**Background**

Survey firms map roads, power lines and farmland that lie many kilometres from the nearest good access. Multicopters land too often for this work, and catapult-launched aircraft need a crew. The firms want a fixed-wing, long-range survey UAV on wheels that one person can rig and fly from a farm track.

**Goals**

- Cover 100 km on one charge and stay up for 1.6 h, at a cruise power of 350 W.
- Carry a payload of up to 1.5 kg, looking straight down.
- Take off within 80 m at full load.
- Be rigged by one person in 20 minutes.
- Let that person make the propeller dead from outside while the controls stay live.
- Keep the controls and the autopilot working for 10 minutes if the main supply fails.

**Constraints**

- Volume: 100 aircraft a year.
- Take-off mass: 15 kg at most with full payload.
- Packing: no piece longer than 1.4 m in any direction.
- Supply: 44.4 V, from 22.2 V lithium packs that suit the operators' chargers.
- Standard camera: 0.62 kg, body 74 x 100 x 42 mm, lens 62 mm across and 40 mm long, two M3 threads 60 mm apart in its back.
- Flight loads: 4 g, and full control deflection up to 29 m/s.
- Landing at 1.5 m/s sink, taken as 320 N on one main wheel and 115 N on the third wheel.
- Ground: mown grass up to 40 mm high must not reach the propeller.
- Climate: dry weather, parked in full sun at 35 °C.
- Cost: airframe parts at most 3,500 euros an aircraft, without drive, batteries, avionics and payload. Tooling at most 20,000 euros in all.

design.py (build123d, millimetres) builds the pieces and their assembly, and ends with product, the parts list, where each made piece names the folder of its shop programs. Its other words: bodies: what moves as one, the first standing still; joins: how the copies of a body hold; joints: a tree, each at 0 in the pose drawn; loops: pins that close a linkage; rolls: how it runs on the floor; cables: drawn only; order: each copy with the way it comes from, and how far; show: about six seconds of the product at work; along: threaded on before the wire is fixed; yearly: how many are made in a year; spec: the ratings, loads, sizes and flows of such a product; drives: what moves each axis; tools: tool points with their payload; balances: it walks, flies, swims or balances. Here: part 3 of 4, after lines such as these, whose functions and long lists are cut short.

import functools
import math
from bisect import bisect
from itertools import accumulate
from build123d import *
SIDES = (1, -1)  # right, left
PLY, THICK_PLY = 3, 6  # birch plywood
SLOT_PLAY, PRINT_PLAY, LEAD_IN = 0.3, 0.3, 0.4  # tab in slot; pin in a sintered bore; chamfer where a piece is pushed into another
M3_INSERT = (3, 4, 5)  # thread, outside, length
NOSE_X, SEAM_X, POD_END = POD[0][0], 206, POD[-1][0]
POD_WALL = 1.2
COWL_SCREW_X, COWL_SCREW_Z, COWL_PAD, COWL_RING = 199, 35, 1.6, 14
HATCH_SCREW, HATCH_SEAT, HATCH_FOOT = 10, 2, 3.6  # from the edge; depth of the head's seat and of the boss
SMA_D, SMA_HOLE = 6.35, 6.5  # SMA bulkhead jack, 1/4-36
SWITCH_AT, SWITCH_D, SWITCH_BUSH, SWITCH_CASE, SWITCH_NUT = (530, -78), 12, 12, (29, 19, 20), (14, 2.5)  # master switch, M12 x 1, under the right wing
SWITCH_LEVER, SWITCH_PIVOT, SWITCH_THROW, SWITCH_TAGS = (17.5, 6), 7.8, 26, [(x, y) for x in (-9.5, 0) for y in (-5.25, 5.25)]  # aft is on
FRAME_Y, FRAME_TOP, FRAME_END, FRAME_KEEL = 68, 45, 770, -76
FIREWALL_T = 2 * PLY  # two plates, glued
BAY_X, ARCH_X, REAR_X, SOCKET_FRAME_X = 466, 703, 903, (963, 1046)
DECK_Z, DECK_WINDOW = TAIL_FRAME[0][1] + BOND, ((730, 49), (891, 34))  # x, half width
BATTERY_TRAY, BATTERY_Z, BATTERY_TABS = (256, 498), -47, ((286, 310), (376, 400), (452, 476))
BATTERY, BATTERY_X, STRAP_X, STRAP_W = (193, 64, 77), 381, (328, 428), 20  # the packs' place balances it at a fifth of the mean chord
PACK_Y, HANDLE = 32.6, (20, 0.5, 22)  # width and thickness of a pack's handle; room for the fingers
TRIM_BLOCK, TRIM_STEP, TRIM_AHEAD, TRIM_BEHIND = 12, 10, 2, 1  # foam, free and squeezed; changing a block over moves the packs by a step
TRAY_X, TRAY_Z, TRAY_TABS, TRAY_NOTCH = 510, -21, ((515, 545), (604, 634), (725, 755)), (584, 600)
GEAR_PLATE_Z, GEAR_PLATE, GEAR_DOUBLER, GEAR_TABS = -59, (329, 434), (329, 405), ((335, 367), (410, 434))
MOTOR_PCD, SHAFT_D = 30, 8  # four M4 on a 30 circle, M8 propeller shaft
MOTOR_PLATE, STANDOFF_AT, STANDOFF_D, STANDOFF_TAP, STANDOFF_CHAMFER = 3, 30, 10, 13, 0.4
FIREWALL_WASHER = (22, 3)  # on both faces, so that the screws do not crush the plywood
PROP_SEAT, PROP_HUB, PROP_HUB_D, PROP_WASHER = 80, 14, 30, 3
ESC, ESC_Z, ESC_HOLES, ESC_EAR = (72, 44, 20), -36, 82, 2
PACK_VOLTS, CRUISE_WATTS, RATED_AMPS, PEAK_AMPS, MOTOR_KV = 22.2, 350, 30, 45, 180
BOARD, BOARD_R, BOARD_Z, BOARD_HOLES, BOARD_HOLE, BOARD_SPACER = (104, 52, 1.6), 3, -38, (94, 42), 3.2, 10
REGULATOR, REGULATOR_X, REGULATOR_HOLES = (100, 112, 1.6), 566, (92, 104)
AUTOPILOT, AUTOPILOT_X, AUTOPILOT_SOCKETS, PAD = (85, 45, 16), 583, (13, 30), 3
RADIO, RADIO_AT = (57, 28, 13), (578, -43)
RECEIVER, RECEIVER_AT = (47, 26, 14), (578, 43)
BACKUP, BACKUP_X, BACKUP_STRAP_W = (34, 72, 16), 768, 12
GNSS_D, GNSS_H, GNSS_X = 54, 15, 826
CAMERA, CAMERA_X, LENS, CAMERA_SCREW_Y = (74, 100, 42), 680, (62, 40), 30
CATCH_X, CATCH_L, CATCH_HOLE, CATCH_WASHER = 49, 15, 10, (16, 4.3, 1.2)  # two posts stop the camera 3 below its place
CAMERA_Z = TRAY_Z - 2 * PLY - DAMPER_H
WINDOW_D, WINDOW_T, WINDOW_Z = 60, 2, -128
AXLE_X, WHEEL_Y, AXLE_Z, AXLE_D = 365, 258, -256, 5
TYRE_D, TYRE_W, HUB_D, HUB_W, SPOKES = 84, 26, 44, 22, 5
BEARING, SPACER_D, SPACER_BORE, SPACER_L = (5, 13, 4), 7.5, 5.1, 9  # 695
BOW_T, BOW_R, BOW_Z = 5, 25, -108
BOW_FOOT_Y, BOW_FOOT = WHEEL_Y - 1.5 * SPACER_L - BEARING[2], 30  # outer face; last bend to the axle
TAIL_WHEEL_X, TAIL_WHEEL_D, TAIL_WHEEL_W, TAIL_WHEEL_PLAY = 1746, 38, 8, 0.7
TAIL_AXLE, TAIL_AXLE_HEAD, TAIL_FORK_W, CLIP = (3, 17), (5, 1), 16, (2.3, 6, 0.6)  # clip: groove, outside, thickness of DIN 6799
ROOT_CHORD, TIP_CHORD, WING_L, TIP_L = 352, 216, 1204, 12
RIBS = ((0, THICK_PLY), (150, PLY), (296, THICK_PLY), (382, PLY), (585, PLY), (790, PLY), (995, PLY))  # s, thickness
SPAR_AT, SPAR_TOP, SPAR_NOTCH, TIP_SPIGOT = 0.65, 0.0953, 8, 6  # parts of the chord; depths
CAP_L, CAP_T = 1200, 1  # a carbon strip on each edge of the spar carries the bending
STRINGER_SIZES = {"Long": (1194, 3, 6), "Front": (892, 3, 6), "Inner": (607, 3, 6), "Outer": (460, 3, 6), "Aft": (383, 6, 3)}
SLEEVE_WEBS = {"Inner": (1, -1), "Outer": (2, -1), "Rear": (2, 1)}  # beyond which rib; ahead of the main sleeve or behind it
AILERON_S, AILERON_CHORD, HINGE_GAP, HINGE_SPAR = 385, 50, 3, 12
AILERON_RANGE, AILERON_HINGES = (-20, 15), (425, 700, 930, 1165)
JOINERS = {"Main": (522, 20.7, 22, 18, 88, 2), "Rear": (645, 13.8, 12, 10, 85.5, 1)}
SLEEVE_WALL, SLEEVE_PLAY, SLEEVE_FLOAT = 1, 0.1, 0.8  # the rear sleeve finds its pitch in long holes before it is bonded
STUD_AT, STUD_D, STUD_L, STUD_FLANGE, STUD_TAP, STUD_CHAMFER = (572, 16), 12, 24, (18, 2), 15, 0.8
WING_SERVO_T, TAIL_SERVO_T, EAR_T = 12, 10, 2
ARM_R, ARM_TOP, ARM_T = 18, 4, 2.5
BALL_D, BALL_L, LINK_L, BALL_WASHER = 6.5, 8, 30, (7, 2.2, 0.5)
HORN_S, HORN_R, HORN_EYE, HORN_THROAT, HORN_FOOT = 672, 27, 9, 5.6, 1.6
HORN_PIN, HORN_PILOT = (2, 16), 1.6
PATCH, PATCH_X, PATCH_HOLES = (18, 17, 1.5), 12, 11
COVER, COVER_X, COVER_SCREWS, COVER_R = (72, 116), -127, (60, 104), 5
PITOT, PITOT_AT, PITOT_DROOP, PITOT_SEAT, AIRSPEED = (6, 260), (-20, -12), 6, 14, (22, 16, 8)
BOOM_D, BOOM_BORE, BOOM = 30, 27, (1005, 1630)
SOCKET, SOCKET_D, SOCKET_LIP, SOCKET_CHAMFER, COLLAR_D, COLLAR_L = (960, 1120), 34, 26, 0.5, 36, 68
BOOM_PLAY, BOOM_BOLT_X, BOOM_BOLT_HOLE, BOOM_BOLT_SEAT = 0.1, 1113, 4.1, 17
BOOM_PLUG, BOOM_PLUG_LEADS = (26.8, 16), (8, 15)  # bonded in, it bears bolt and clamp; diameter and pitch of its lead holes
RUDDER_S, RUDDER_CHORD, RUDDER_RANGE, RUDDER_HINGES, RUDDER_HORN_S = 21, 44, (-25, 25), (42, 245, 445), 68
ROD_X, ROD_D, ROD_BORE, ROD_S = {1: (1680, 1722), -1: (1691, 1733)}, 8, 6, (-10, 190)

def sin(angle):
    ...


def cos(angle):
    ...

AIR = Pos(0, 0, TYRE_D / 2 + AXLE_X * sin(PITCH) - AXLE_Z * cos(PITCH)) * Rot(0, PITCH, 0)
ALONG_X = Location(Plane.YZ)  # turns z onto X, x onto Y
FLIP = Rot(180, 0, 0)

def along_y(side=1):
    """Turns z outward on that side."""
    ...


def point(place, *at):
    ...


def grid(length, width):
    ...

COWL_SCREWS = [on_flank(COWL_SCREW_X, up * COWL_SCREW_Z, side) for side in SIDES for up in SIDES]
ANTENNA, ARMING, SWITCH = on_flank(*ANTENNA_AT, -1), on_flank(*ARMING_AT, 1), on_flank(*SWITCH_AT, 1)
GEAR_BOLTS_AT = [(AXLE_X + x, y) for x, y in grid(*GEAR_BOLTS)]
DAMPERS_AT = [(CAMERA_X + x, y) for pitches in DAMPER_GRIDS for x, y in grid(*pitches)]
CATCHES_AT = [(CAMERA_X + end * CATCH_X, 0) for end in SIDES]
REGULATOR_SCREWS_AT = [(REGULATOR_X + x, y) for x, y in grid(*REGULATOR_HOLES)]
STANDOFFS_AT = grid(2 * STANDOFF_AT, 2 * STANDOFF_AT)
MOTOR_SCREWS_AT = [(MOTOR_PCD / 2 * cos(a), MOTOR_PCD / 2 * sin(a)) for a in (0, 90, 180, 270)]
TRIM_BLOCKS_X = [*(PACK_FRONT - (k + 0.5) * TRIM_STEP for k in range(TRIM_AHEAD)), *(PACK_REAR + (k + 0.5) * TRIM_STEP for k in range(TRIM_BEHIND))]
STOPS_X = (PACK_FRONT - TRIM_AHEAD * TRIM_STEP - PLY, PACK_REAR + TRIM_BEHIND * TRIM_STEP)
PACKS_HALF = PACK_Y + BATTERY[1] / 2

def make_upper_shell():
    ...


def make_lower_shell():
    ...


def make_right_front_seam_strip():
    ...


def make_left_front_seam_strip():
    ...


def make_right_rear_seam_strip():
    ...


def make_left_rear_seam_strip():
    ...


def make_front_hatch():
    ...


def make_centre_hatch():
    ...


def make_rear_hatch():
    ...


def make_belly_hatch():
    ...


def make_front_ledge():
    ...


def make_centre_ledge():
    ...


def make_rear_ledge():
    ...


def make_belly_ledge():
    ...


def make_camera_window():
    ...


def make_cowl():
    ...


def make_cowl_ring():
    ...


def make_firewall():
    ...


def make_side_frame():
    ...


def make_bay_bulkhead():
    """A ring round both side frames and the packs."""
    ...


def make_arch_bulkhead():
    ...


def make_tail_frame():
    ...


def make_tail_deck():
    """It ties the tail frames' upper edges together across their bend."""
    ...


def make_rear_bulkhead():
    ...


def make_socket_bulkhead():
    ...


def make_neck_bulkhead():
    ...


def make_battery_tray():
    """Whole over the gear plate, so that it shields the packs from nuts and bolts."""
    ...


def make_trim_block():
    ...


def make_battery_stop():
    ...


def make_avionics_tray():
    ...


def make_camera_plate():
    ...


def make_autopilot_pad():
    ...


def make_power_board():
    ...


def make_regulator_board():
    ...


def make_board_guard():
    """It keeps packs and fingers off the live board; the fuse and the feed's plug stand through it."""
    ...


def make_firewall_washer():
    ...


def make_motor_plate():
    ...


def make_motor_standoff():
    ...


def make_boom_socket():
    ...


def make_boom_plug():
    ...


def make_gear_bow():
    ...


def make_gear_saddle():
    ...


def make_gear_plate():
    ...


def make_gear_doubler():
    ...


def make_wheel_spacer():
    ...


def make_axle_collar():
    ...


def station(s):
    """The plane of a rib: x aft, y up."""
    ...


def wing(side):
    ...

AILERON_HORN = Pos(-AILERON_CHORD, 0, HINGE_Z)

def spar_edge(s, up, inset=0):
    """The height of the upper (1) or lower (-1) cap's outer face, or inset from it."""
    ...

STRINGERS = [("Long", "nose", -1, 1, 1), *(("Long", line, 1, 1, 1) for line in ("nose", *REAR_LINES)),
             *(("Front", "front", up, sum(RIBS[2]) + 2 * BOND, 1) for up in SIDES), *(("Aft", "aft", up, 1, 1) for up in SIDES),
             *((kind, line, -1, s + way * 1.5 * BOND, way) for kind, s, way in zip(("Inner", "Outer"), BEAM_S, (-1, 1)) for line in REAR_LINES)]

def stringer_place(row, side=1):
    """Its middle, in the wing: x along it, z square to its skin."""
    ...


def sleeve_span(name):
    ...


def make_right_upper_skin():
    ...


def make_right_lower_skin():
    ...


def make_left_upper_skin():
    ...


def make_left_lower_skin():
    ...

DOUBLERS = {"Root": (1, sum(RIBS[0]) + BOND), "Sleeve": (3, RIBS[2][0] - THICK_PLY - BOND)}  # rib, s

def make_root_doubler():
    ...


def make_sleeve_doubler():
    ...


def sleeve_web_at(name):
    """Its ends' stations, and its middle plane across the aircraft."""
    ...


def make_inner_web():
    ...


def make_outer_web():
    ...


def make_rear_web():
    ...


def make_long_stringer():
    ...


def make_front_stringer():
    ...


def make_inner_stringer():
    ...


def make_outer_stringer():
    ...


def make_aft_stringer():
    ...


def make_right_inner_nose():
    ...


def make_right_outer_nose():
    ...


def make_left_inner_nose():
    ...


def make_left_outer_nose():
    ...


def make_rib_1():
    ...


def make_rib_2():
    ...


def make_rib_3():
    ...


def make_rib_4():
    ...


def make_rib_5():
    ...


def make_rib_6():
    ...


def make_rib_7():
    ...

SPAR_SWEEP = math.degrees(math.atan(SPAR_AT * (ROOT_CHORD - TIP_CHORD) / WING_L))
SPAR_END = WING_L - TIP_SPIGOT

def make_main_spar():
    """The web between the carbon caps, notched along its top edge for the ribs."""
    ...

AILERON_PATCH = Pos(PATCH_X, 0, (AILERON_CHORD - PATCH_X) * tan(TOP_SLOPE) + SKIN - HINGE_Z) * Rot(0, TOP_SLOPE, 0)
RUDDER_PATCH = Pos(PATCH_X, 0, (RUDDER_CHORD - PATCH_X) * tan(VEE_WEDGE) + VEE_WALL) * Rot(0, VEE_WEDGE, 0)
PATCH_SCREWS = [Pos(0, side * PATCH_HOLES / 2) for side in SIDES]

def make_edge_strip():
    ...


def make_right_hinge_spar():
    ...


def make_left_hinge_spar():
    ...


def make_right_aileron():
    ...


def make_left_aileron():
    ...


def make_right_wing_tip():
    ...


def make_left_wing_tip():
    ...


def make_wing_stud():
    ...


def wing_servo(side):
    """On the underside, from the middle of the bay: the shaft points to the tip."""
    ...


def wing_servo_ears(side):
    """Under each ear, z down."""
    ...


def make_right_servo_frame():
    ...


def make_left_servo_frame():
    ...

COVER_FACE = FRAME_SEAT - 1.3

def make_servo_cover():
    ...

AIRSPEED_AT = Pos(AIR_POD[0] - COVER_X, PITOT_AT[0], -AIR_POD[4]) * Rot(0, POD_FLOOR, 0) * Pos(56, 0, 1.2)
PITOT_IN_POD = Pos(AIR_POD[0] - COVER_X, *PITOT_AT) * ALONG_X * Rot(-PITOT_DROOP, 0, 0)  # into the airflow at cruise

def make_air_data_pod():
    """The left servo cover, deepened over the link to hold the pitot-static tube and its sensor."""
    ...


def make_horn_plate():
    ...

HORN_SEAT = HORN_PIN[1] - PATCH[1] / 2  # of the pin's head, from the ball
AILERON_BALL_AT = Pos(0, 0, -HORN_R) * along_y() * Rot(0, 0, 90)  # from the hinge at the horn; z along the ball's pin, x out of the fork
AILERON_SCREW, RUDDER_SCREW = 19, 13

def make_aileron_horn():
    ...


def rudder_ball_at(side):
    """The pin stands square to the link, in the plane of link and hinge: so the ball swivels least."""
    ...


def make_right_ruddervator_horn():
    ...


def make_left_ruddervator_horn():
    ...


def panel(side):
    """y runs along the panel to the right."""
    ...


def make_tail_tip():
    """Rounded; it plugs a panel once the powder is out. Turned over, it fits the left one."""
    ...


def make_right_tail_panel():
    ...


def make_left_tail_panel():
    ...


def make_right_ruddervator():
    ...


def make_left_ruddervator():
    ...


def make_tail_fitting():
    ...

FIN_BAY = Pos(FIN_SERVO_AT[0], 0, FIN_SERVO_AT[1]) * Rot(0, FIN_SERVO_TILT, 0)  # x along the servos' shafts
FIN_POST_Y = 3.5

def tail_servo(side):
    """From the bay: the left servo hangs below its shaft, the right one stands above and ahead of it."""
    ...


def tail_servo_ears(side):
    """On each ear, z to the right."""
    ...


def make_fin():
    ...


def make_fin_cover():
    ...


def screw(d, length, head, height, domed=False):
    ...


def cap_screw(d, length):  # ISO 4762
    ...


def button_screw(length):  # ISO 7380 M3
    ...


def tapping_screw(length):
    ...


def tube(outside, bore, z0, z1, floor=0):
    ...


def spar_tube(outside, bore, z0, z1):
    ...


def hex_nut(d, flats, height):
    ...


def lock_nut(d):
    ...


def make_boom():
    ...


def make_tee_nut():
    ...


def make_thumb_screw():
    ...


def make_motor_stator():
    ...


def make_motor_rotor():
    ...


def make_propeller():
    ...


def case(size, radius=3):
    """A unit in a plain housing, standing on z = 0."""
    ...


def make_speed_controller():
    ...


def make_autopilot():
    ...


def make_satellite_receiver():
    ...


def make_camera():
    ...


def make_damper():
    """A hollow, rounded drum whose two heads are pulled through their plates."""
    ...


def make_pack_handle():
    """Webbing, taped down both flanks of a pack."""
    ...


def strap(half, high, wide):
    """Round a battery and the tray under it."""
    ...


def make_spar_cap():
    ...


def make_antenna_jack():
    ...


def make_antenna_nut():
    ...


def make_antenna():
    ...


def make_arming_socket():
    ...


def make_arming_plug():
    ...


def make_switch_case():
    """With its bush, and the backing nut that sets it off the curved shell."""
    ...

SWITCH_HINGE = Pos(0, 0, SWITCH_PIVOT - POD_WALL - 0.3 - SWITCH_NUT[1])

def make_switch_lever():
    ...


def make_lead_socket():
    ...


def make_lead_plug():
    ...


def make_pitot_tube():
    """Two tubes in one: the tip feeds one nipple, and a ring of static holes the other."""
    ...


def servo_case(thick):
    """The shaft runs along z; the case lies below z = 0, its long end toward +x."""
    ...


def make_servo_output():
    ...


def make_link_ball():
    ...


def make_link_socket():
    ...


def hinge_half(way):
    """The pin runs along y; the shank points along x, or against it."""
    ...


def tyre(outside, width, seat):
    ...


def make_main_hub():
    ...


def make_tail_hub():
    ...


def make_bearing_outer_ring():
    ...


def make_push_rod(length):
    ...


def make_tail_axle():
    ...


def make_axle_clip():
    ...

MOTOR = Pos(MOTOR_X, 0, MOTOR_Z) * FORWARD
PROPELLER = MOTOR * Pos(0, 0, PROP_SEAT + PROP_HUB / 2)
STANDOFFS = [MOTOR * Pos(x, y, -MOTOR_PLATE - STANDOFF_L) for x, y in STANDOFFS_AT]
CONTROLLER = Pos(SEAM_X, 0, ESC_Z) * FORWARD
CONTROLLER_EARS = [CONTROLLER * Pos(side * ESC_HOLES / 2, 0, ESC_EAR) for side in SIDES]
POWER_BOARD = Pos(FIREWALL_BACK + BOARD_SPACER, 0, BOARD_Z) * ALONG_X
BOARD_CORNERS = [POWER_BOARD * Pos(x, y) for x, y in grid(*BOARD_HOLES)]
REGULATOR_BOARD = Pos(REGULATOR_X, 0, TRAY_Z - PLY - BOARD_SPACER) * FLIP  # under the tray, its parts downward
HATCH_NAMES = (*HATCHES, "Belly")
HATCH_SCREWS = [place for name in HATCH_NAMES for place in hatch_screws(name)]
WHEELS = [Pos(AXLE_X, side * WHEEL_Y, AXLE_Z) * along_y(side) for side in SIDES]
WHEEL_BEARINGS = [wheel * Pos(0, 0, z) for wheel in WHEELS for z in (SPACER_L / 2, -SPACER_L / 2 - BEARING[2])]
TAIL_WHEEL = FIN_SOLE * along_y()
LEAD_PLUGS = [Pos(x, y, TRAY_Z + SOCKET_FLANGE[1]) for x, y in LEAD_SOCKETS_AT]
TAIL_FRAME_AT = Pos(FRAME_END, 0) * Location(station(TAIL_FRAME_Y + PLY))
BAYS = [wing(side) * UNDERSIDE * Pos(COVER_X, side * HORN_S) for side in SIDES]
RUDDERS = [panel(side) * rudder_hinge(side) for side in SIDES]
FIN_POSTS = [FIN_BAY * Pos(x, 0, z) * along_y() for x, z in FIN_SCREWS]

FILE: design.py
PITOT_PLACE = BAYS[1] * PITOT_IN_POD

# the four controls: right and left aileron, right and left ruddervator
HINGES = [*([wing(side) * Pos(0, side * s) * AILERON_HORN for s in AILERON_HINGES] for side in SIDES),
          *([rudder * Pos(0, side * s) for s in RUDDER_HINGES] for rudder, side in zip(RUDDERS, SIDES))]
HORNS = [*(wing(side) * Pos(0, side * HORN_S) * AILERON_HORN for side in SIDES), *(rudder * Pos(0, side * RUDDER_HORN_S) for rudder, side in zip(RUDDERS, SIDES))]
PLATES = [place * top for place, top in zip(HORNS, 2 * [AILERON_PATCH] + 2 * [RUDDER_PATCH])]
SERVOS = [*(bay * wing_servo(side) for bay, side in zip(BAYS, SIDES)), *(FIN_BAY * tail_servo(side) for side in SIDES)]
OUTPUTS = [servo * Rot(0, 0, turn) for servo, turn in zip(SERVOS, (-90, 90, -90, -90))]
ARM_BALLS = [output * Pos(ARM_R, 0, ARM_TOP + BALL_L / 2) for output in OUTPUTS]
HORN_BALLS = [place * ball for place, ball in zip(HORNS, [AILERON_BALL_AT, AILERON_BALL_AT, *map(rudder_ball_at, SIDES)])]
SERVO_EAR_PLACES = [*(bay * ear for bay, side in zip(BAYS, SIDES) for ear in wing_servo_ears(side)), *(FIN_BAY * ear for side in SIDES for ear in tail_servo_ears(side))]
AILERON_ROD, RUDDER_ROD = 30, 65


def link_end(ball, other):
    """On the ball, with x along the link."""
    along, stud = (other.position - ball.position).normalized(), Plane(ball).z_dir
    return Location(Plane(ball.position, x_dir=along, z_dir=stud - along * stud.dot(along)))


def rod_place(k, length):
    reach = (ARM_BALLS[k].position - HORN_BALLS[k].position).length
    return SOCKETS[k] * Pos((reach + length) / 2, 0) * ALONG_X


SOCKETS = [link_end(a, b) for a, b in (*zip(HORN_BALLS, ARM_BALLS), *zip(ARM_BALLS, HORN_BALLS))]


def across(name, y=0, side=1):
    return Pos(JOINERS[name][0], side * y, JOINERS[name][1]) * along_y(side)


def joiner(name):
    half = sleeve_span(name)[1] - SLEEVE_WALL - 0.5
    return spar_tube(*JOINERS[name][2:4], -half, half)


def guide_tube(name):
    d, half = JOINERS[name][2], JOINERS[name][4]
    return tube(d + 2 * SLEEVE_WALL, d + SLEEVE_PLAY, -half, half)


def sleeve(name):
    d, (start, end) = JOINERS[name][2], sleeve_span(name)
    return tube(d + 2 * SLEEVE_WALL, d + SLEEVE_PLAY, start, end, SLEEVE_WALL)


def plate_places(s, thick):
    """Of a rib or doubler, in both wings."""
    return [wing(1) * Location(station(s + thick)), wing(-1) * Location(station(-s))]


def rib_places(number):
    return plate_places(*RIBS[number - 1])


def web_places(name):
    return [Pos(sleeve_web_at(name)[1], 0) * Rot(0, 0, 90 - 90 * side) * ALONG_X * Pos(0, 0, -PLY / 2) for side in SIDES]


def stringer_places(kind):
    return [wing(side) * stringer_place(row, side) for side in SIDES for row in STRINGERS if row[0] == kind]


def spar_place(side):
    along = Vector(sin(SPAR_SWEEP), side * cos(SPAR_SWEEP), 0)
    return wing(side) * Location(Plane((-SPAR_AT * ROOT_CHORD, 0, 0), x_dir=along, z_dir=along.cross(Vector(0, 0, 1)))) * Pos(0, 0, -THICK_PLY / 2)


def cap_place(side, up):
    root, tip = (spar_edge(s, up, CAP_T / 2) for s in (0, SPAR_END))
    run = SPAR_END / cos(SPAR_SWEEP)
    return spar_place(side) * Pos(run / 2, (root + tip) / 2, THICK_PLY / 2) * Rot(0, 0, math.degrees(math.atan((tip - root) / run)))


def fitted(piece, places):
    return [AIR * place * piece for place in places]


if __name__ == "__main__":
    m3_insert, m3x6, m3x8, m3x10 = tube(M3_INSERT[1], M3_INSERT[0], -M3_INSERT[2], 0), *map(button_screw, (6, 8, 10))
    assembly = Compound(children=[
        AIR * make_lower_shell(),  # Lower shell-1
        AIR * make_upper_shell(),  # Upper shell-1
        AIR * make_right_front_seam_strip(),  # Right front seam strip-1
        AIR * make_left_front_seam_strip(),  # Left front seam strip-1
        AIR * make_right_rear_seam_strip(),  # Right rear seam strip-1
        AIR * make_left_rear_seam_strip(),  # Left rear seam strip-1
        AIR * make_cowl(),  # Cowl-1
        AIR * make_cowl_ring(),  # Cowl ring-1
        *fitted(m3_insert, [place * Pos(0, 0, -COWL_PAD) for place in COWL_SCREWS]),  # Cowl insert
        *fitted(m3x6, [place * Pos(0, 0, 0.2) for place in COWL_SCREWS]),  # Cowl screw
        AIR * make_front_hatch(),  # Front hatch-1
        AIR * make_centre_hatch(),  # Centre hatch-1
        AIR * make_rear_hatch(),  # Rear hatch-1
        AIR * make_belly_hatch(),  # Belly hatch-1
        AIR * make_front_ledge(),  # Front ledge-1
        AIR * make_centre_ledge(),  # Centre ledge-1
        AIR * make_rear_ledge(),  # Rear ledge-1
        AIR * make_belly_ledge(),  # Belly ledge-1
        *fitted(m3_insert, [place * Pos(0, 0, -HATCH_FOOT) for place in HATCH_SCREWS]),  # Hatch insert
        *fitted(m3x6, [place * Pos(0, 0, -HATCH_SEAT) for place in HATCH_SCREWS]),  # Hatch screw
        AIR * Pos(CAMERA_X, 0, WINDOW_Z) * make_camera_window(),  # Camera window-1

        *fitted(make_firewall(), [Pos(x, 0) * ALONG_X for x in (SEAM_X, SEAM_X + PLY)]),  # Firewall
        *fitted(make_side_frame(), [Location(station(y)) for y in (FRAME_Y + PLY, -FRAME_Y)]),  # Side frame
        *fitted(make_tail_frame(), [TAIL_FRAME_AT, FLIP * TAIL_FRAME_AT]),  # Tail frame
        AIR * Pos(0, 0, DECK_Z) * make_tail_deck(),  # Tail deck-1
        AIR * Pos(BAY_X, 0) * ALONG_X * make_bay_bulkhead(),  # Bay bulkhead-1
        AIR * Pos(ARCH_X, 0) * ALONG_X * make_arch_bulkhead(),  # Arch bulkhead-1
        AIR * Pos(REAR_X, 0) * ALONG_X * make_rear_bulkhead(),  # Rear bulkhead-1
        AIR * Pos(SOCKET_FRAME_X[0], 0) * ALONG_X * make_socket_bulkhead(),  # Socket bulkhead-1
        AIR * Pos(SOCKET_FRAME_X[1], 0) * ALONG_X * make_neck_bulkhead(),  # Neck bulkhead-1
        AIR * Pos(0, 0, BATTERY_Z - PLY) * make_battery_tray(),  # Battery tray-1
        *fitted(make_battery_stop(), [Pos(x, 0, BATTERY_Z) * ALONG_X for x in STOPS_X]),  # Battery stop
        *fitted(make_trim_block(), [Pos(x - TRIM_BLOCK / 2, 0, BATTERY_Z) * ALONG_X for x in TRIM_BLOCKS_X]),  # Trim block
        AIR * Pos(0, 0, TRAY_Z - PLY) * make_avionics_tray(),  # Avionics tray-1
        AIR * across("Main") * guide_tube("Main"),  # Main guide tube-1
        AIR * across("Rear") * guide_tube("Rear"),  # Rear guide tube-1

        AIR * MOTOR * make_motor_stator(),  # Motor stator-1
        AIR * MOTOR * make_motor_rotor(),  # Motor rotor-1
        AIR * MOTOR * Pos(0, 0, -MOTOR_PLATE) * make_motor_plate(),  # Motor plate-1
        *fitted(cap_screw(4, 8), [MOTOR * Pos(x, y, -MOTOR_PLATE) * FLIP for x, y in MOTOR_SCREWS_AT]),  # Motor screw
        *fitted(make_motor_standoff(), STANDOFFS),  # Motor standoff
        *fitted(cap_screw(4, 12), [MOTOR * Pos(x, y) for x, y in STANDOFFS_AT]),  # Motor plate screw
        *fitted(make_firewall_washer(), [place * FLIP * Pos(0, 0, z) for z in (0, FIREWALL_WASHER[1] + FIREWALL_T) for place in STANDOFFS]),  # Firewall washer
        *fitted(cap_screw(4, 20), [place * FLIP * Pos(0, 0, FIREWALL_T + 2 * FIREWALL_WASHER[1]) for place in STANDOFFS]),  # Firewall screw
        AIR * PROPELLER * make_propeller(),  # Propeller-1
        AIR * PROPELLER * Pos(0, 0, PROP_HUB / 2) * tube(26, SHAFT_D + 0.1, 0, PROP_WASHER),  # Propeller washer-1
        AIR * PROPELLER * Pos(0, 0, PROP_HUB / 2 + PROP_WASHER) * lock_nut(SHAFT_D),  # Propeller nut-1
        AIR * CONTROLLER * make_speed_controller(),  # Speed controller-1
        *fitted(button_screw(14), CONTROLLER_EARS),  # Controller screw
        *fitted(lock_nut(3), [place * FLIP * Pos(0, 0, ESC_EAR + FIREWALL_T) for place in CONTROLLER_EARS]),  # Controller nut

        AIR * POWER_BOARD * make_power_board(),  # Power board-1

        AIR * POWER_BOARD * Pos(0, 0, BOARD[2]) * make_board_guard(),  # Board guard-1
        AIR * REGULATOR_BOARD * make_regulator_board(),  # Regulator board-1
        *fitted(tube(6, 3, 0, BOARD_SPACER), [*(place * FLIP for place in BOARD_CORNERS), *(Pos(x, y, TRAY_Z - PLY) * FLIP for x, y in REGULATOR_SCREWS_AT)]),  # Board spacer
        *fitted(m3x10, [place * FLIP * Pos(0, 0, BOARD_SPACER + FIREWALL_T) for place in BOARD_CORNERS]),  # Spacer screw
        *fitted(m3x8, [place * Pos(0, 0, BOARD[2] + 2) for place in BOARD_CORNERS]),  # Guard screw
        *fitted(m3x6, [REGULATOR_BOARD * Pos(x, y, REGULATOR[2]) for x, y in grid(*REGULATOR_HOLES)]),  # Board screw
        *fitted(m3x8, [Pos(x, y, TRAY_Z) for x, y in REGULATOR_SCREWS_AT + CATCHES_AT]),  # Tray screw
        *fitted(case(BATTERY), [Pos(BATTERY_X, side * PACK_Y, BATTERY_Z) for side in SIDES]),  # Flight battery
        *fitted(make_pack_handle(), [Pos(BATTERY_X, side * PACK_Y, BATTERY_Z) for side in SIDES]),  # Pack handle
        *fitted(strap(PACKS_HALF, BATTERY[2], STRAP_W), [Pos(x, 0, BATTERY_Z) for x in STRAP_X]),  # Battery strap
        AIR * SWITCH * make_switch_case(),  # Switch case-1
        AIR * SWITCH * SWITCH_HINGE * Rot(0, -SWITCH_THROW / 2, 0) * make_switch_lever(),  # Switch lever-1
        AIR * SWITCH * hex_nut(SWITCH_D, *SWITCH_NUT),  # Switch nut-1
        AIR * ARMING * make_arming_socket(),  # Arming socket-1
        AIR * ARMING * make_arming_plug(),  # Arming plug-1
        AIR * Pos(AUTOPILOT_X, 0, TRAY_Z) * make_autopilot_pad(),  # Autopilot pad-1
        AIR * Pos(AUTOPILOT_X, 0, TRAY_Z + PAD) * make_autopilot(),  # Autopilot-1
        AIR * Pos(*RADIO_AT, TRAY_Z) * case(RADIO),  # Telemetry radio-1
        AIR * Pos(*RECEIVER_AT, TRAY_Z) * case(RECEIVER),  # Control receiver-1
        AIR * Pos(BACKUP_X, 0, TRAY_Z) * case(BACKUP),  # Backup battery-1
        AIR * Pos(BACKUP_X, 0, TRAY_Z) * strap(BACKUP[1] / 2, BACKUP[2], BACKUP_STRAP_W),  # Backup strap-1
        AIR * Pos(GNSS_X, 0, TRAY_Z) * make_satellite_receiver(),  # Satellite receiver-1
        *fitted(make_lead_socket(), LEAD_PLUGS),  # Lead socket
        *fitted(make_lead_plug(), LEAD_PLUGS),  # Lead plug
        AIR * ANTENNA * make_antenna_jack(),  # Antenna jack-1
        AIR * ANTENNA * make_antenna_nut(),  # Antenna nut-1
        AIR * ANTENNA * make_antenna(),  # Antenna-1
        AIR * Pos(CAMERA_X, 0, CAMERA_Z) * make_camera(),  # Camera-1
        AIR * Pos(CAMERA_X, 0, CAMERA_Z) * make_camera_plate(),  # Camera plate-1
        *fitted(m3x10, [Pos(CAMERA_X, side * CAMERA_SCREW_Y, CAMERA_Z + PLY) for side in SIDES]),  # Camera screw
        *fitted(make_damper(), [Pos(x, y, TRAY_Z - PLY) for x, y in DAMPERS_AT]),  # Damper
        *fitted(tube(6, 3, 0, CATCH_L), [Pos(x, y, TRAY_Z - PLY) * FLIP for x, y in CATCHES_AT]),  # Catch post
        *fitted(tube(*CATCH_WASHER[:2], 0, CATCH_WASHER[2]), [Pos(x, y, TRAY_Z - PLY - CATCH_L) * FLIP for x, y in CATCHES_AT]),  # Catch washer
        *fitted(m3x8, [Pos(x, y, TRAY_Z - PLY - CATCH_L - CATCH_WASHER[2]) * FLIP for x, y in CATCHES_AT]),  # Catch screw

        AIR * Pos(0, 0, GEAR_PLATE_Z) * make_gear_plate(),  # Gear plate-1
        AIR * Pos(0, 0, GEAR_PLATE_Z - THICK_PLY) * make_gear_doubler(),  # Gear doubler-1
        *fitted(make_tee_nut(), [Pos(x, y, GEAR_PLATE_Z + THICK_PLY) for x, y in GEAR_BOLTS_AT]),  # Tee nut
        AIR * make_gear_saddle(),  # Gear saddle-1
        AIR * Pos(AXLE_X, 0, BOW_Z) * make_gear_bow(),  # Gear bow-1
        *fitted(cap_screw(5, 60), [Pos(x, y, BOW_Z - BOW_T) * FLIP for x, y in GEAR_BOLTS_AT]),  # Gear bolt
        *fitted(make_main_hub(), WHEELS),  # Main hub
        *fitted(tyre(TYRE_D, TYRE_W, HUB_D), WHEELS),  # Main tyre
        *fitted(make_bearing_outer_ring(), WHEEL_BEARINGS),  # Bearing outer ring
        *fitted(tube(7.6, BEARING[0], 0, BEARING[2]), WHEEL_BEARINGS),  # Bearing inner ring
        *fitted(make_wheel_spacer(), [wheel * Pos(0, 0, -SPACER_L / 2) for wheel in WHEELS]),  # Wheel spacer
        *fitted(make_axle_collar(), [wheel * FLIP * Pos(0, 0, SPACER_L / 2 + BEARING[2]) for wheel in WHEELS]),  # Axle collar
        *fitted(cap_screw(AXLE_D, 40), [wheel * Pos(0, 0, SPACER_L / 2 + BEARING[2]) for wheel in WHEELS]),  # Axle bolt
        *fitted(lock_nut(AXLE_D), [wheel * FLIP * Pos(0, 0, WHEEL_Y - BOW_FOOT_Y + BOW_T) for wheel in WHEELS]),  # Axle nut

        AIR * Pos(SOCKET[0], 0) * ALONG_X * make_boom_socket(),  # Boom socket-1
        AIR * ALONG_X * make_boom(),  # Boom-1
        AIR * Pos(BOOM_BOLT_X - BOOM_PLUG[1] / 2, 0) * ALONG_X * make_boom_plug(),  # Boom plug-1
        AIR * Pos(BOOM_BOLT_X, 0, BOOM_BOLT_SEAT) * cap_screw(4, 40),  # Boom bolt-1
        AIR * Pos(BOOM_BOLT_X, 0, -BOOM_BOLT_SEAT) * FLIP * lock_nut(4),  # Boom nut-1
        AIR * make_tail_fitting(),  # Tail fitting-1
        *fitted(spar_tube(ROD_D, ROD_BORE, *ROD_S), [panel(side) * Pos(x, 0) * along_y(side) for side in SIDES for x in ROD_X[side]]),  # Tail rod
        AIR * panel(1) * make_right_tail_panel(),  # Right tail panel-1
        AIR * panel(-1) * make_left_tail_panel(),  # Left tail panel-1
        *fitted(make_tail_tip(), [panel(1), panel(-1) * FLIP]),  # Tail tip
        AIR * RUDDERS[0] * make_right_ruddervator(),  # Right ruddervator-1
        AIR * RUDDERS[1] * make_left_ruddervator(),  # Left ruddervator-1
        AIR * make_fin(),  # Fin-1
        AIR * make_fin_cover(),  # Fin cover-1
        AIR * TAIL_WHEEL * make_tail_hub(),  # Tail hub-1
        AIR * TAIL_WHEEL * tyre(TAIL_WHEEL_D, TAIL_WHEEL_W, TAIL_WHEEL_D - 9),  # Tail tyre-1
        AIR * TAIL_WHEEL * Pos(0, 0, TAIL_AXLE_HEAD[1] - TAIL_FORK_W / 2) * make_tail_axle(),  # Tail axle-1
        AIR * TAIL_WHEEL * Pos(0, 0, TAIL_FORK_W / 2 + PRINT_PLAY) * make_axle_clip(),  # Axle clip-1

        AIR * wing(1) * make_right_upper_skin(),  # Right upper skin-1
        AIR * wing(1) * make_right_lower_skin(),  # Right lower skin-1
        AIR * wing(-1) * make_left_upper_skin(),  # Left upper skin-1
        AIR * wing(-1) * make_left_lower_skin(),  # Left lower skin-1
        *fitted(make_main_spar(), map(spar_place, SIDES)),  # Main spar
        *fitted(make_spar_cap(), [cap_place(side, up) for side in SIDES for up in SIDES]),  # Spar cap
        *fitted(make_rib_1(), rib_places(1)),  # Rib 1
        *fitted(make_rib_2(), rib_places(2)),  # Rib 2
        *fitted(make_rib_3(), rib_places(3)),  # Rib 3
        *fitted(make_rib_4(), rib_places(4)),  # Rib 4
        *fitted(make_rib_5(), rib_places(5)),  # Rib 5
        *fitted(make_rib_6(), rib_places(6)),  # Rib 6
        *fitted(make_rib_7(), rib_places(7)),  # Rib 7
        *fitted(make_root_doubler(), plate_places(DOUBLERS["Root"][1], THICK_PLY)),  # Root doubler
        *fitted(make_sleeve_doubler(), plate_places(DOUBLERS["Sleeve"][1], THICK_PLY)),  # Sleeve doubler
        *fitted(make_inner_web(), web_places("Inner")),  # Inner web
        *fitted(make_outer_web(), web_places("Outer")),  # Outer web
        *fitted(make_rear_web(), web_places("Rear")),  # Rear web
        *fitted(make_long_stringer(), stringer_places("Long")),  # Long stringer
        *fitted(make_front_stringer(), stringer_places("Front")),  # Front stringer
        *fitted(make_inner_stringer(), stringer_places("Inner")),  # Inner stringer
        *fitted(make_outer_stringer(), stringer_places("Outer")),  # Outer stringer
        *fitted(make_aft_stringer(), stringer_places("Aft")),  # Aft stringer
        AIR * wing(1) * make_right_inner_nose(),  # Right inner nose-1
        AIR * wing(1) * make_right_outer_nose(),  # Right outer nose-1
        AIR * wing(-1) * make_left_inner_nose(),  # Left inner nose-1
        AIR * wing(-1) * make_left_outer_nose(),  # Left outer nose-1
        *fitted(make_edge_strip(), [wing(1), wing(-1) * Pos(0, -AILERON_S)]),  # Edge strip
        AIR * wing(1) * make_right_hinge_spar(),  # Right hinge spar-1
        AIR * wing(-1) * make_left_hinge_spar(),  # Left hinge spar-1
        AIR * wing(1) * make_right_wing_tip(),  # Right wing tip-1
        AIR * wing(-1) * make_left_wing_tip(),  # Left wing tip-1
        AIR * wing(1) * make_right_aileron(),  # Right aileron-1
        AIR * wing(-1) * make_left_aileron(),  # Left aileron-1
        *fitted(sleeve("Main"), [across("Main", side=side) for side in SIDES]),  # Main sleeve
        *fitted(sleeve("Rear"), [across("Rear", side=side) for side in SIDES]),  # Rear sleeve
        AIR * across("Main") * joiner("Main"),  # Main joiner-1
        AIR * across("Rear") * joiner("Rear"),  # Rear joiner-1
        *fitted(make_wing_stud(), [Pos(STUD_AT[0], side * (FRAME_Y + PLY), STUD_AT[1]) * along_y(side) for side in SIDES]),  # Wing stud
        *fitted(make_thumb_screw(), [Pos(STUD_AT[0], side * FRAME_Y, STUD_AT[1]) * along_y(-side) for side in SIDES]),  # Wing screw
        AIR * BAYS[0] * make_right_servo_frame(),  # Right servo frame-1
        AIR * BAYS[1] * make_left_servo_frame(),  # Left servo frame-1
        AIR * BAYS[0] * make_servo_cover(),  # Servo cover-1
        AIR * BAYS[1] * make_air_data_pod(),  # Air data pod-1
        AIR * PITOT_PLACE * make_pitot_tube(),  # Pitot tube-1
        AIR * BAYS[1] * AIRSPEED_AT * case(AIRSPEED),  # Airspeed sensor-1

        *fitted(servo_case(WING_SERVO_T), SERVOS[:2]),  # Wing servo case
        *fitted(make_servo_output(), OUTPUTS[:2]),  # Wing servo output
        *fitted(servo_case(TAIL_SERVO_T), SERVOS[2:]),  # Tail servo case
        *fitted(make_servo_output(), OUTPUTS[2:]),  # Tail servo output
        *fitted(tapping_screw(6.5), SERVO_EAR_PLACES),  # Servo screw
        *fitted(tapping_screw(6.5), [*(bay * Pos(x, y, COVER_FACE) * FLIP for bay in BAYS for x, y in grid(*COVER_SCREWS)),
                                     *(post * Pos(0, 0, FIN_POST_Y + 2) for post in FIN_POSTS)]),  # Cover screw
        *fitted(hinge_half(-1), sum(HINGES, [])),  # Hinge fork
        *fitted(hinge_half(1), sum(HINGES, [])),  # Hinge tongue
        *fitted(make_aileron_horn(), HORNS[:2]),  # Aileron horn
        AIR * HORNS[2] * make_right_ruddervator_horn(),  # Right ruddervator horn-1
        AIR * HORNS[3] * make_left_ruddervator_horn(),  # Left ruddervator horn-1
        *fitted(make_horn_plate(), PLATES),  # Horn plate
        *fitted(tapping_screw(AILERON_SCREW), [plate * at * Pos(0, 0, PATCH[2]) for plate in PLATES[:2] for at in PATCH_SCREWS]),  # Aileron horn screw
        *fitted(tapping_screw(RUDDER_SCREW), [plate * at * Pos(0, 0, PATCH[2]) for plate in PLATES[2:] for at in PATCH_SCREWS]),  # Ruddervator horn screw
        *fitted(screw(*HORN_PIN, 3.6, 1.5, domed=True), [ball * Pos(0, 0, HORN_SEAT) for ball in HORN_BALLS]),  # Horn pin
        *fitted(make_link_ball(), HORN_BALLS + ARM_BALLS),  # Link ball
        *fitted(make_link_socket(), SOCKETS),  # Link socket
        *fitted(hex_nut(3, 5.5, 2.4), [socket * Pos(LINK_L, 0) * ALONG_X for socket in SOCKETS]),  # Link nut
        *fitted(tube(*BALL_WASHER[:2], 0, BALL_WASHER[2]), [ball * Pos(0, 0, BALL_L / 2) for ball in ARM_BALLS]),  # Ball washer
        *fitted(cap_screw(2, 14), [ball * Pos(0, 0, BALL_L / 2 + BALL_WASHER[2]) for ball in ARM_BALLS]),  # Ball screw
        *fitted(hex_nut(2, 4, 1.6), [ball * FLIP * Pos(0, 0, BALL_L / 2 + ARM_T) for ball in ARM_BALLS]),  # Ball nut
        *fitted(make_push_rod(AILERON_ROD), [rod_place(k, AILERON_ROD) for k in (0, 1)]),  # Aileron rod
        *fitted(make_push_rod(RUDDER_ROD), [rod_place(k, RUDDER_ROD) for k in (2, 3)]),  # Ruddervator rod
    ])


# ---------------------------------------------------------------- the product

HERE = Location()
HANDS = ("Right", "Left")
CONTROLS = ("right aileron", "left aileron", "right ruddervator", "left ruddervator")
GREY, BLACK, WHITE = "#aebfcb paint", "black plastic", "white plastic"
ALLOY, HARD_ALLOY = "aluminium 6061-T6", "aluminium 7075-T6"


def spot(place, *at):
    return [round(v, 3) for v in point(AIR * place, *(at or (0, 0, 0)))]


def way(place, *along):
    return [round(v, 5) for v in (point(AIR * place, *along) - (AIR * place).position).normalized()]


UP, DOWN, AFT, AHEAD = way(HERE, 0, 0, 1), way(HERE, 0, 0, -1), way(HERE, 1, 0, 0), way(HERE, -1, 0, 0)
OUTWARD = ([0, 1, 0], [0, -1, 0])


def copies(name, first, last=None):
    return [f"{name}-{n}" for n in range(first, (last or first) + 1)]


def made(material, finish, *names):
    return {name: {"folder": name.lower().replace(" ", "_"), "material": material, "finish": finish} for name in names}


def standard(part, *names, **more):
    return {name: {"bought": part, **more} for name in names}


def unit(part, material, finish, grams, **more):
    return {"bought": part, "material": material, "finish": finish, "grams": grams, **more}


def thread(d, pitch, start, end, male=False):
    return {"male": male, "d": d, "pitch": pitch, "from": list(start), "to": list(end)}


def carbon(part, outside, bore, length, finish="#2b2b30 plastic"):
    return unit(f"carbon {part} {outside:g} x {bore:g} x {length:g}", "carbon fibre", finish, round(math.pi / 4 * (outside ** 2 - bore ** 2) * length * 0.00155))


def wing_tubes(name):
    _, _, d, bore, half, _ = JOINERS[name]
    start, end = sleeve_span(name)
    return {f"{name} joiner": carbon("tube", d, bore, 2 * (end - SLEEVE_WALL - 0.5)),
            f"{name} guide tube": carbon("sleeve", d + 2 * SLEEVE_WALL, d + SLEEVE_PLAY, 2 * half),
            f"{name} sleeve": carbon("sleeve with one end capped,", d + 2 * SLEEVE_WALL, d + SLEEVE_PLAY, end - start)}


OUTRUNNER = "brushless outrunner motor 5030, 180 KV, 44.4 V 2000 W, shaft 8"
WING_SERVO = "thin wing servo 12 mm, 6 to 8.4 V, steel gears, 2.2 N m, with arm"
TAIL_SERVO = "thin wing servo 10 mm, 6 to 8.4 V, steel gears, 1.1 N m, with arm"
MASTER_SWITCH = "master switch for direct current, two poles, 60 V 15 A, lever in a 12 bush, with backing nut"
ARM_THREAD = [thread(2, 0.4, (ARM_R, 0, ARM_TOP), (ARM_R, 0, ARM_TOP - ARM_T))]

pieces = {
    **made("PC", GREY, "Upper shell", "Lower shell", *(f"{hand} {face} skin" for hand in HANDS for face in ("upper", "lower"))),
    **made("PA12", GREY, "Cowl", *(f"{name} hatch" for name in HATCH_NAMES), "Gear saddle", "Servo cover", "Air data pod", "Fin", "Fin cover",
           *(f"{hand} {name}" for hand in HANDS for name in ("wing tip", "tail panel")), "Tail tip"),
    **made("PA12", WHITE, "Cowl ring", *(f"{name} ledge" for name in HATCH_NAMES), "Aileron horn", "Board guard",
           *(f"{hand} {name}" for hand in HANDS for name in ("servo frame", "ruddervator horn", "inner nose", "outer nose", "front seam strip", "rear seam strip"))),
    **made("PA12", BLACK, "Tail fitting"),
    **made("plywood", "birch", "Firewall", "Side frame", *(f"{name} bulkhead" for name in ("Bay", "Arch", "Rear", "Socket", "Neck")), "Battery tray", "Battery stop",
           "Avionics tray", "Camera plate", "Gear plate", "Gear doubler", "Tail frame", "Tail deck", "Main spar", *(f"Rib {n + 1}" for n in range(len(RIBS))),
           *(f"{name} doubler" for name in DOUBLERS), *(f"{name} web" for name in SLEEVE_WEBS)),
    **made("spruce", "spruce", "Right hinge spar", "Left hinge spar", "Edge strip", *(f"{kind} stringer" for kind in STRINGER_SIZES)),
    **made("spruce", GREY, *(f"{hand} {name}" for hand in HANDS for name in ("aileron", "ruddervator"))),
    **made(ALLOY, "aluminium", "Motor plate", "Motor standoff", "Firewall washer", "Wing stud", "Boom plug"),
    **made(ALLOY, GREY, "Boom socket"),
    **made(HARD_ALLOY, "aluminium", "Wheel spacer", "Axle collar"),
    **made(HARD_ALLOY, GREY, "Gear bow"),
    **made("acetal (POM)", WHITE, "Horn plate"),
    **made("acrylic", "clear", "Camera window"),
    **made("foam", "black rubber", "Autopilot pad", "Trim block"),
    **made("FR4", "green plastic", "Power board", "Regulator board"),
    **standard("INSERT M3x5", "Cowl insert", "Hatch insert"),
    **standard("ISO7380 M3x6", "Cowl screw", "Hatch screw", "Board screw", finish="stainless steel"),
    **standard("ISO7380 M3x8", "Guard screw", "Tray screw", "Catch screw"),
    **standard("ISO7380 M3x10", "Spacer screw", "Camera screw"),
    **standard("ISO7380 M3x14", "Controller screw"),
    **standard("ISO4762 M4x40", "Boom bolt"),
    **standard("ISO4762 M2x14", "Ball screw", finish="stainless steel"),
    **standard("ISO4762 M4x8", "Motor screw"),
    **standard("ISO4762 M4x12", "Motor plate screw"),
    **standard("ISO4762 M4x20", "Firewall screw"),
    **standard("ISO4762 M5x40", "Axle bolt", finish="zinc steel"),
    **standard("ISO4762 M5x60", "Gear bolt", finish="zinc steel"),
    **standard("ISO4032 M2", "Ball nut"),
    **standard("ISO4032 M3", "Link nut"),
    **standard("ISO10511 M3", "Controller nut"),
    **standard("ISO10511 M4", "Boom nut"),
    **standard("ISO7040 M5", "Axle nut"),
    **standard("ISO7040 M8", "Propeller nut"),
    **standard("TAPPING 2.2x6.5", "Servo screw", "Cover screw"),
    **standard(f"TAPPING 2.2x{AILERON_SCREW}", "Aileron horn screw"),
    **standard(f"TAPPING 2.2x{RUDDER_SCREW}", "Ruddervator horn screw"),
    **standard(f"ROD M3x{AILERON_ROD}", "Aileron rod"),
    **standard(f"ROD M3x{RUDDER_ROD}", "Ruddervator rod"),
    **standard("DIN6799 2.3", "Axle clip"),
    **standard("BEARING 695", "Bearing outer ring", "Bearing inner ring"),
    **wing_tubes("Main"),
    **wing_tubes("Rear"),
    "Boom": carbon("tube with a cross hole,", BOOM_D, BOOM_BORE, BOOM[1] - BOOM[0]),  # the hole is drilled in a jig that sets the tail square
    "Spar cap": unit(f"pultruded carbon strip {THICK_PLY} x {CAP_T} x {CAP_L}", "carbon fibre", "#2b2b30 plastic", 11),
    "Tail axle": unit("clevis pin 3 x 17, head 5 x 1, grooved for an E-clip", "stainless steel 303", "stainless steel", 1.1),
    "Horn pin": unit("thread-forming screw for plastics 2 x 16, pan head", "hardened steel", "zinc steel", 0.4, threads=[thread(HORN_PIN[0], -0.9, (0, 0, 0), (0, 0, -HORN_PIN[1]), True)]),
    "Tail rod": carbon("tube", ROD_D, ROD_BORE, ROD_S[1] - ROD_S[0]),
    "Catch washer": unit("large or penny washer ISO7093 M4, 16 x 1.2, zinc steel", "mild steel", "zinc steel", 1.8),
    "Catch post": unit("aluminium round spacer M3 x 15, threaded, outside 6", "aluminium", "plain aluminium", 0.9, threads=[thread(3, 0.5, (0, 0, 0), (0, 0, CATCH_L))]),
    "Ball washer": unit("safety washer for ball links, 2.2 x 7 x 0.5", "stainless steel 304", "stainless steel", 0.14),
    "Tee nut": unit("tee nut M5 x 8, four prongs, steel", "mild steel", "zinc steel", 2.7, threads=[thread(5, 0.8, (0, 0, -6.8), (0, 0, 1.2))]),
    "Wing screw": unit("knurled thumb screw M5 x 16, with collar, head 20 x 11.5, nylon locking patch", "stainless steel 303", "stainless steel", 16.2,
                       threads=[thread(5, 0.8, (0, 0, 0), (0, 0, -16), True)]),
    "Board spacer": unit("aluminium round spacer M3 x 10, threaded, outside 6", "aluminium", "plain aluminium", 0.6, threads=[thread(3, 0.5, (0, 0, 0), (0, 0, BOARD_SPACER))]),
    "Motor stator": unit(OUTRUNNER, "copper on silicon steel", "copper", 330, threads=[thread(4, 0.7, (x, y, 0), (x, y, 7)) for x, y in MOTOR_SCREWS_AT]),
    "Motor rotor": unit(OUTRUNNER, "aluminium and steel", "black anodised", 260, threads=[thread(SHAFT_D, 1.25, (0, 0, PROP_SEAT + 12), (0, 0, PROP_SEAT + 28), True)]),
    "Propeller": unit("propeller 18 x 10, two blades", "glass-filled nylon", "#7b8488 plastic", 85),
    "Propeller washer": unit("propeller washer 26 x 8 x 3", "aluminium", "plain aluminium", 4),
    "Speed controller": unit("brushless speed controller 80 A, 22 to 51 V", "aluminium", "black anodised", 115),
    "Flight battery": unit("lithium polymer pack 6S 22.2 V 16 Ah with protection board, thermistor and XT60 lead", "lithium polymer", "#27384f plastic", 1850),
    "Battery strap": {**unit("hook-and-loop strap 20 x 550", "fabric", "black fabric", 9), "flexible": True},
    "Pack handle": {**unit("webbing 20 x 0.5, self-adhesive ends", "fabric", "#c0281e fabric", 2), "flexible": True},
    "Backup strap": {**unit("hook-and-loop strap 12 x 250", "fabric", "black fabric", 2), "flexible": True},
    "Backup battery": unit("lithium polymer pack 2S 7.4 V 1.5 Ah with protection board, thermistor and XT30 lead", "lithium polymer", "#27384f plastic", 80),
    "Arming socket": unit("arming socket, two poles, 60 V 60 A", "nylon", BLACK, 9),
    "Arming plug": unit("anti-spark arming plug, 60 V 60 A", "nylon", "#c0281e plastic", 6),
    "Switch case": unit(MASTER_SWITCH, "brass and phenolic", BLACK, 24, threads=[thread(SWITCH_D, 1, (0, 0, -POD_WALL), (0, 0, 8), True)]),
    "Switch lever": unit(MASTER_SWITCH, "brass", "nickel", 5),
    "Switch nut": unit("panel nut M12 x 1, 14 across flats", "brass", "nickel", 1.2, threads=[thread(SWITCH_D, 1, (0, 0, 0), (0, 0, SWITCH_NUT[1]))]),
    "Autopilot": unit("autopilot with inertial sensors, 5 V 2.5 W", "aluminium", "dark grey anodised", 65),
    "Telemetry radio": unit("telemetry radio 900 MHz, 5 V 4 W", "aluminium", "plain aluminium", 25),
    "Control receiver": unit("control receiver 2.4 GHz, 5 V 0.5 W", "ABS", BLACK, 17),
    "Satellite receiver": unit("satellite receiver with compass, 5 V 1 W", "ABS", BLACK, 36),
    "Airspeed sensor": unit("air data sensor, airspeed and barometer on a pitot and a static port, 5 V 0.1 W", "ABS", BLACK, 4),
    "Pitot tube": unit("pitot-static tube 6 x 260, two nipples", "aluminium", "plain aluminium", 11),
    "Camera": unit("mapping camera 61 MP with 35 mm lens, 6 to 8.4 V, 8 W", "magnesium", "black paint", 620,
                   threads=[thread(3, 0.5, (0, side * CAMERA_SCREW_Y, 0), (0, side * CAMERA_SCREW_Y, -8.5)) for side in SIDES]),
    "Damper": unit("hollow damper ball 16 x 9 for 3 mm plates, 2.5 N/mm, 200 g", "silicone", "#2d5fa8 rubber", 1.4),
    "Lead socket": unit("keyed round socket 12 with flange, eight poles, 5 A", "nylon", BLACK, 4),
    "Lead plug": unit("keyed round plug 12, eight poles, 5 A", "nylon", BLACK, 4),
    "Antenna jack": unit("SMA bulkhead jack with coaxial lead", "brass", "brass", 6, threads=[thread(SMA_D, 0.706, (0, 0, 0), (0, 0, 11), True)]),
    "Antenna nut": unit("SMA flanged nut 1/4-36", "brass", "nickel", 0.7, threads=[thread(SMA_D, 0.706, (0, 0, 0), (0, 0, 2.6))]),
    "Antenna": unit("whip antenna 900 MHz with knuckle, SMA", "ABS", BLACK, 20, threads=[thread(SMA_D, 0.706, (0, 0, 5), (0, 0, 11.5))]),
    "Main hub": unit("aircraft wheel 84 x 26", "nylon", "#8d9096 plastic", 19),
    "Main tyre": unit("aircraft wheel 84 x 26", "rubber", "black rubber", 46),
    "Tail hub": unit("tail wheel 38 x 8", "nylon", "#b5c832 plastic", 3.5),
    "Tail tyre": unit("tail wheel 38 x 8", "rubber", "black rubber", 3.5),
    "Wing servo case": unit(WING_SERVO, "aluminium", "red anodised", 34.5),
    "Wing servo output": unit(WING_SERVO, "aluminium", "plain aluminium", 2, threads=ARM_THREAD),
    "Tail servo case": unit(TAIL_SERVO, "aluminium", "red anodised", 24),
    "Tail servo output": unit(TAIL_SERVO, "aluminium", "plain aluminium", 2, threads=ARM_THREAD),
    "Link ball": unit("ball link M3, bore 2", "brass", "nickel", 1),
    "Link socket": unit("ball link M3, bore 2", "nylon", BLACK, 0.8, threads=[thread(3, 0.5, (LINK_L, 0, 0), (LINK_L / 2, 0, 0))]),
    "Hinge fork": unit("pinned hinge point 3 x 26", "nylon", WHITE, 0.15),
    "Hinge tongue": unit("pinned hinge point 3 x 26", "nylon", WHITE, 0.1),
}

bodies = {"frame": [], "propeller": ["Motor rotor-1", "Propeller-1", "Propeller washer-1", "Propeller nut-1"], "tail wheel": ["Tail hub-1", "Tail tyre-1"],
          "master switch": ["Switch lever-1"]}
joints = [{"name": "propeller", "type": "hinge", "on": "frame", "moves": "propeller", "at": spot(MOTOR), "axis": AHEAD},
          {"name": "tail wheel", "type": "hinge", "on": "frame", "moves": "tail wheel", "at": spot(TAIL_WHEEL), "axis": [0, 1, 0]},
          {"name": "master switch", "type": "hinge", "on": "frame", "moves": "master switch", "at": spot(SWITCH * SWITCH_HINGE), "axis": way(SWITCH, 0, 1, 0),
           "range": [0, SWITCH_THROW], "holds_by": ["Switch case-1", "Switch lever-1"]}]
TORQUE_PER_AMP = 30 / math.pi / MOTOR_KV
drives = [{"joint": "propeller", "by": ["Motor stator-1", "Motor rotor-1"], "rated": round(RATED_AMPS * TORQUE_PER_AMP, 1), "peak": round(PEAK_AMPS * TORQUE_PER_AMP, 1),
           "speed": 42000, "brake": False}]
SERVO_RATINGS = 2 * [(2.2, 600)] + 2 * [(1.1, 545)]  # stall torque, speed without load
LINK_RATIOS = ((1.5, 1.8), (1.5, 1.8), (0.75, 1.35), (0.6, 1.4))  # turn of the servo to turn of the surface: least and most over the range
# Glue is toughened polyurethane on polycarbonate, which it does not craze, and epoxy elsewhere.
# Hatch and cowl screws carry a nylon patch; other screws in metal threads, where no nut locks them, go in with medium thread locker
loops, joins = [], []


def join(how, first, *others):
    joins.extend([first, other, how] for other in others)


def put(names, direction=None, travel=30):
    return {"put": [names] if isinstance(names, str) else names, **({"from": direction, "travel": travel} if direction else {})}


def led(name, *moves):
    """In by several straight moves, given in the aircraft from its place outward."""
    return {"put": [name], "path": [[b - a for a, b in zip(spot(HERE), spot(HERE, *move))] for move in moves]}


def driven(name, places, first=1, travel=20):
    """Screws or inserts, each along its own axis."""
    return [put(f"{name}-{first + k}", way(place, 0, 0, 1), travel) for k, place in enumerate(places)]


def group(name, steps, direction, travel):
    return [{"group": name, "steps": steps}, put("@" + name, direction, travel)]


def over_the_lever(names, out):
    """Along the master switch's bush, and then along its slanted lever."""
    return {"put": names, "path": [[out * far * v for v in way(SWITCH * Rot(0, turn, 0), 0, 0, 1)] for far, turn in ((10, 0), (22, -SWITCH_THROW / 2))]}


def wheel_steps(k):
    n, out = k + 1, OUTWARD[k]
    name = f"{HANDS[k].lower()} wheel"
    rings = [[f"Bearing {ring} ring-{2 * k + i}" for ring in ("outer", "inner")] for i in (1, 2)]
    bodies[name] = [f"Main hub-{n}", f"Main tyre-{n}", rings[0][0], rings[1][0]]
    joints.append({"name": name, "type": "hinge", "on": "frame", "moves": name, "at": spot(WHEELS[k]), "axis": [0, 1, 0]})
    join("press", f"Main hub-{n}", rings[0][0], rings[1][0])
    steps = [put([f"Main hub-{n}", f"Main tyre-{n}"]), put(rings[0], out), put(f"Wheel spacer-{n}", OUTWARD[1 - k]), put(rings[1], OUTWARD[1 - k]),
             put(f"Axle bolt-{n}", out, 50), put(f"Axle collar-{n}", OUTWARD[1 - k])]
    return [*group(name, steps, out, 40), put(f"Axle nut-{n}", OUTWARD[1 - k], 15)]

def control_steps(k, spar):
    """Servo, hinges, surface, horn and link of one control."""
    name, n, tail = CONTROLS[k], k % 2 + 1, k > 1
    kind, servo = ("Ruddervator", "Tail servo") if tail else ("Aileron", "Wing servo")
    surface, horn_copy, rod = f"{name.capitalize()}-1", f"{name.capitalize()} horn-1" if tail else f"{kind} horn-{n}", f"{kind} rod-{n}"
    case_copy, output = f"{servo} case-{n}", f"{servo} output-{n}"
    first = sum(map(len, HINGES[:k])) + 1
    forks, tongues = (copies(f"Hinge {half}", first, first + len(HINGES[k]) - 1) for half in ("fork", "tongue"))
    balls, sockets, nuts = ([f"{part}-{k + 1}", f"{part}-{k + 5}"] for part in ("Link ball", "Link socket", "Link nut"))
    pin, washer, ball_screw, ball_nut = (f"{part}-{k + 1}" for part in ("Horn pin", "Ball washer", "Ball screw", "Ball nut"))
    screws = copies(f"{kind} horn screw", 2 * n - 1, 2 * n)
    bodies[name] = [surface, *tongues, horn_copy, f"Horn plate-{k + 1}", *screws, balls[0], pin]
    bodies[f"{name} link"] = [*sockets, *nuts, rod]
    bodies[f"{name} servo"] = [output, balls[1], washer, ball_screw, ball_nut]
    join("glue", spar, *forks)
    join("glue", surface, *tongues)
    link = {"type": "ball" if tail else "hinge", "at": spot(HORN_BALLS[k]), "axis": way(SOCKETS[k], 1, 0, 0) if tail else way(HORNS[k], 0, 1, 0)}
    joints.extend([
        {"name": name, "type": "hinge", "on": "frame", "moves": name, "at": spot(HORNS[k]), "axis": way(HORNS[k], 0, 1, 0), "range": list(RUDDER_RANGE if tail else AILERON_RANGE)},
        {"name": f"{name} link", "on": name, "moves": f"{name} link", **link},
        {"name": f"{name} servo", "type": "hinge", "on": "frame", "moves": f"{name} servo", "at": spot(SERVOS[k]), "axis": way(SERVOS[k], 0, 0, 1)}])
    loops.append({"between": [f"{name} link", f"{name} servo"], "at": spot(ARM_BALLS[k]), "axis": way(ARM_BALLS[k], 0, 0, 1), **({"type": "ball"} if tail else {})})
    # at the surface, where the link is weakest and slowest: the servo's stall torque, and a third of it for long
    (stall, speed), (least, most) = SERVO_RATINGS[k], LINK_RATIOS[k]
    drives.append({"joint": name, "by": [case_copy, output], "rated": round(stall * least / 3, 2), "peak": round(stall * least, 2), "speed": round(speed / most), "brake": False})
    aft, ears = way(HORNS[k], 1, 0, 0), SERVO_EAR_PLACES[2 * k:2 * k + 2]
    surface_steps = [put(surface), put(horn_copy, way(HORNS[k], 0, 0, -1), 15), put(f"Horn plate-{k + 1}", way(PLATES[k], 0, 0, 1), 10),
                     put(screws, way(PLATES[k], 0, 0, 1), 20)]
    link_steps = [put(rod), *(put(part, way(SOCKETS[k + 4 * i], -1, 0, 0), 20) for i in (0, 1) for part in (nuts[i], [sockets[i], balls[i]]))]
    studs = [way(ball, 0, 0, 1) for ball in (HORN_BALLS[k], ARM_BALLS[k])]
    off = way(HORN_BALLS[k], 0, -SIDES[k % 2], 0) if tail else way(HORNS[k], 0, 0, -1)  # out of the fork, along the arm's face
    return ([put([case_copy, output], way(ears[0], 0, 0, 1), 35), *driven("Servo screw", ears, 2 * k + 1)],
            [*(put([fork, tongue], aft, 20) for fork, tongue in zip(forks, tongues)), *group(name, surface_steps, aft, 20)],
            [*group(f"{name} link", link_steps, off, 12), put(pin, studs[0], 16), put(washer, studs[1], 4), put(ball_screw, studs[1], 14),
             put(ball_nut, way(ARM_BALLS[k], 0, 0, -1), 4)])
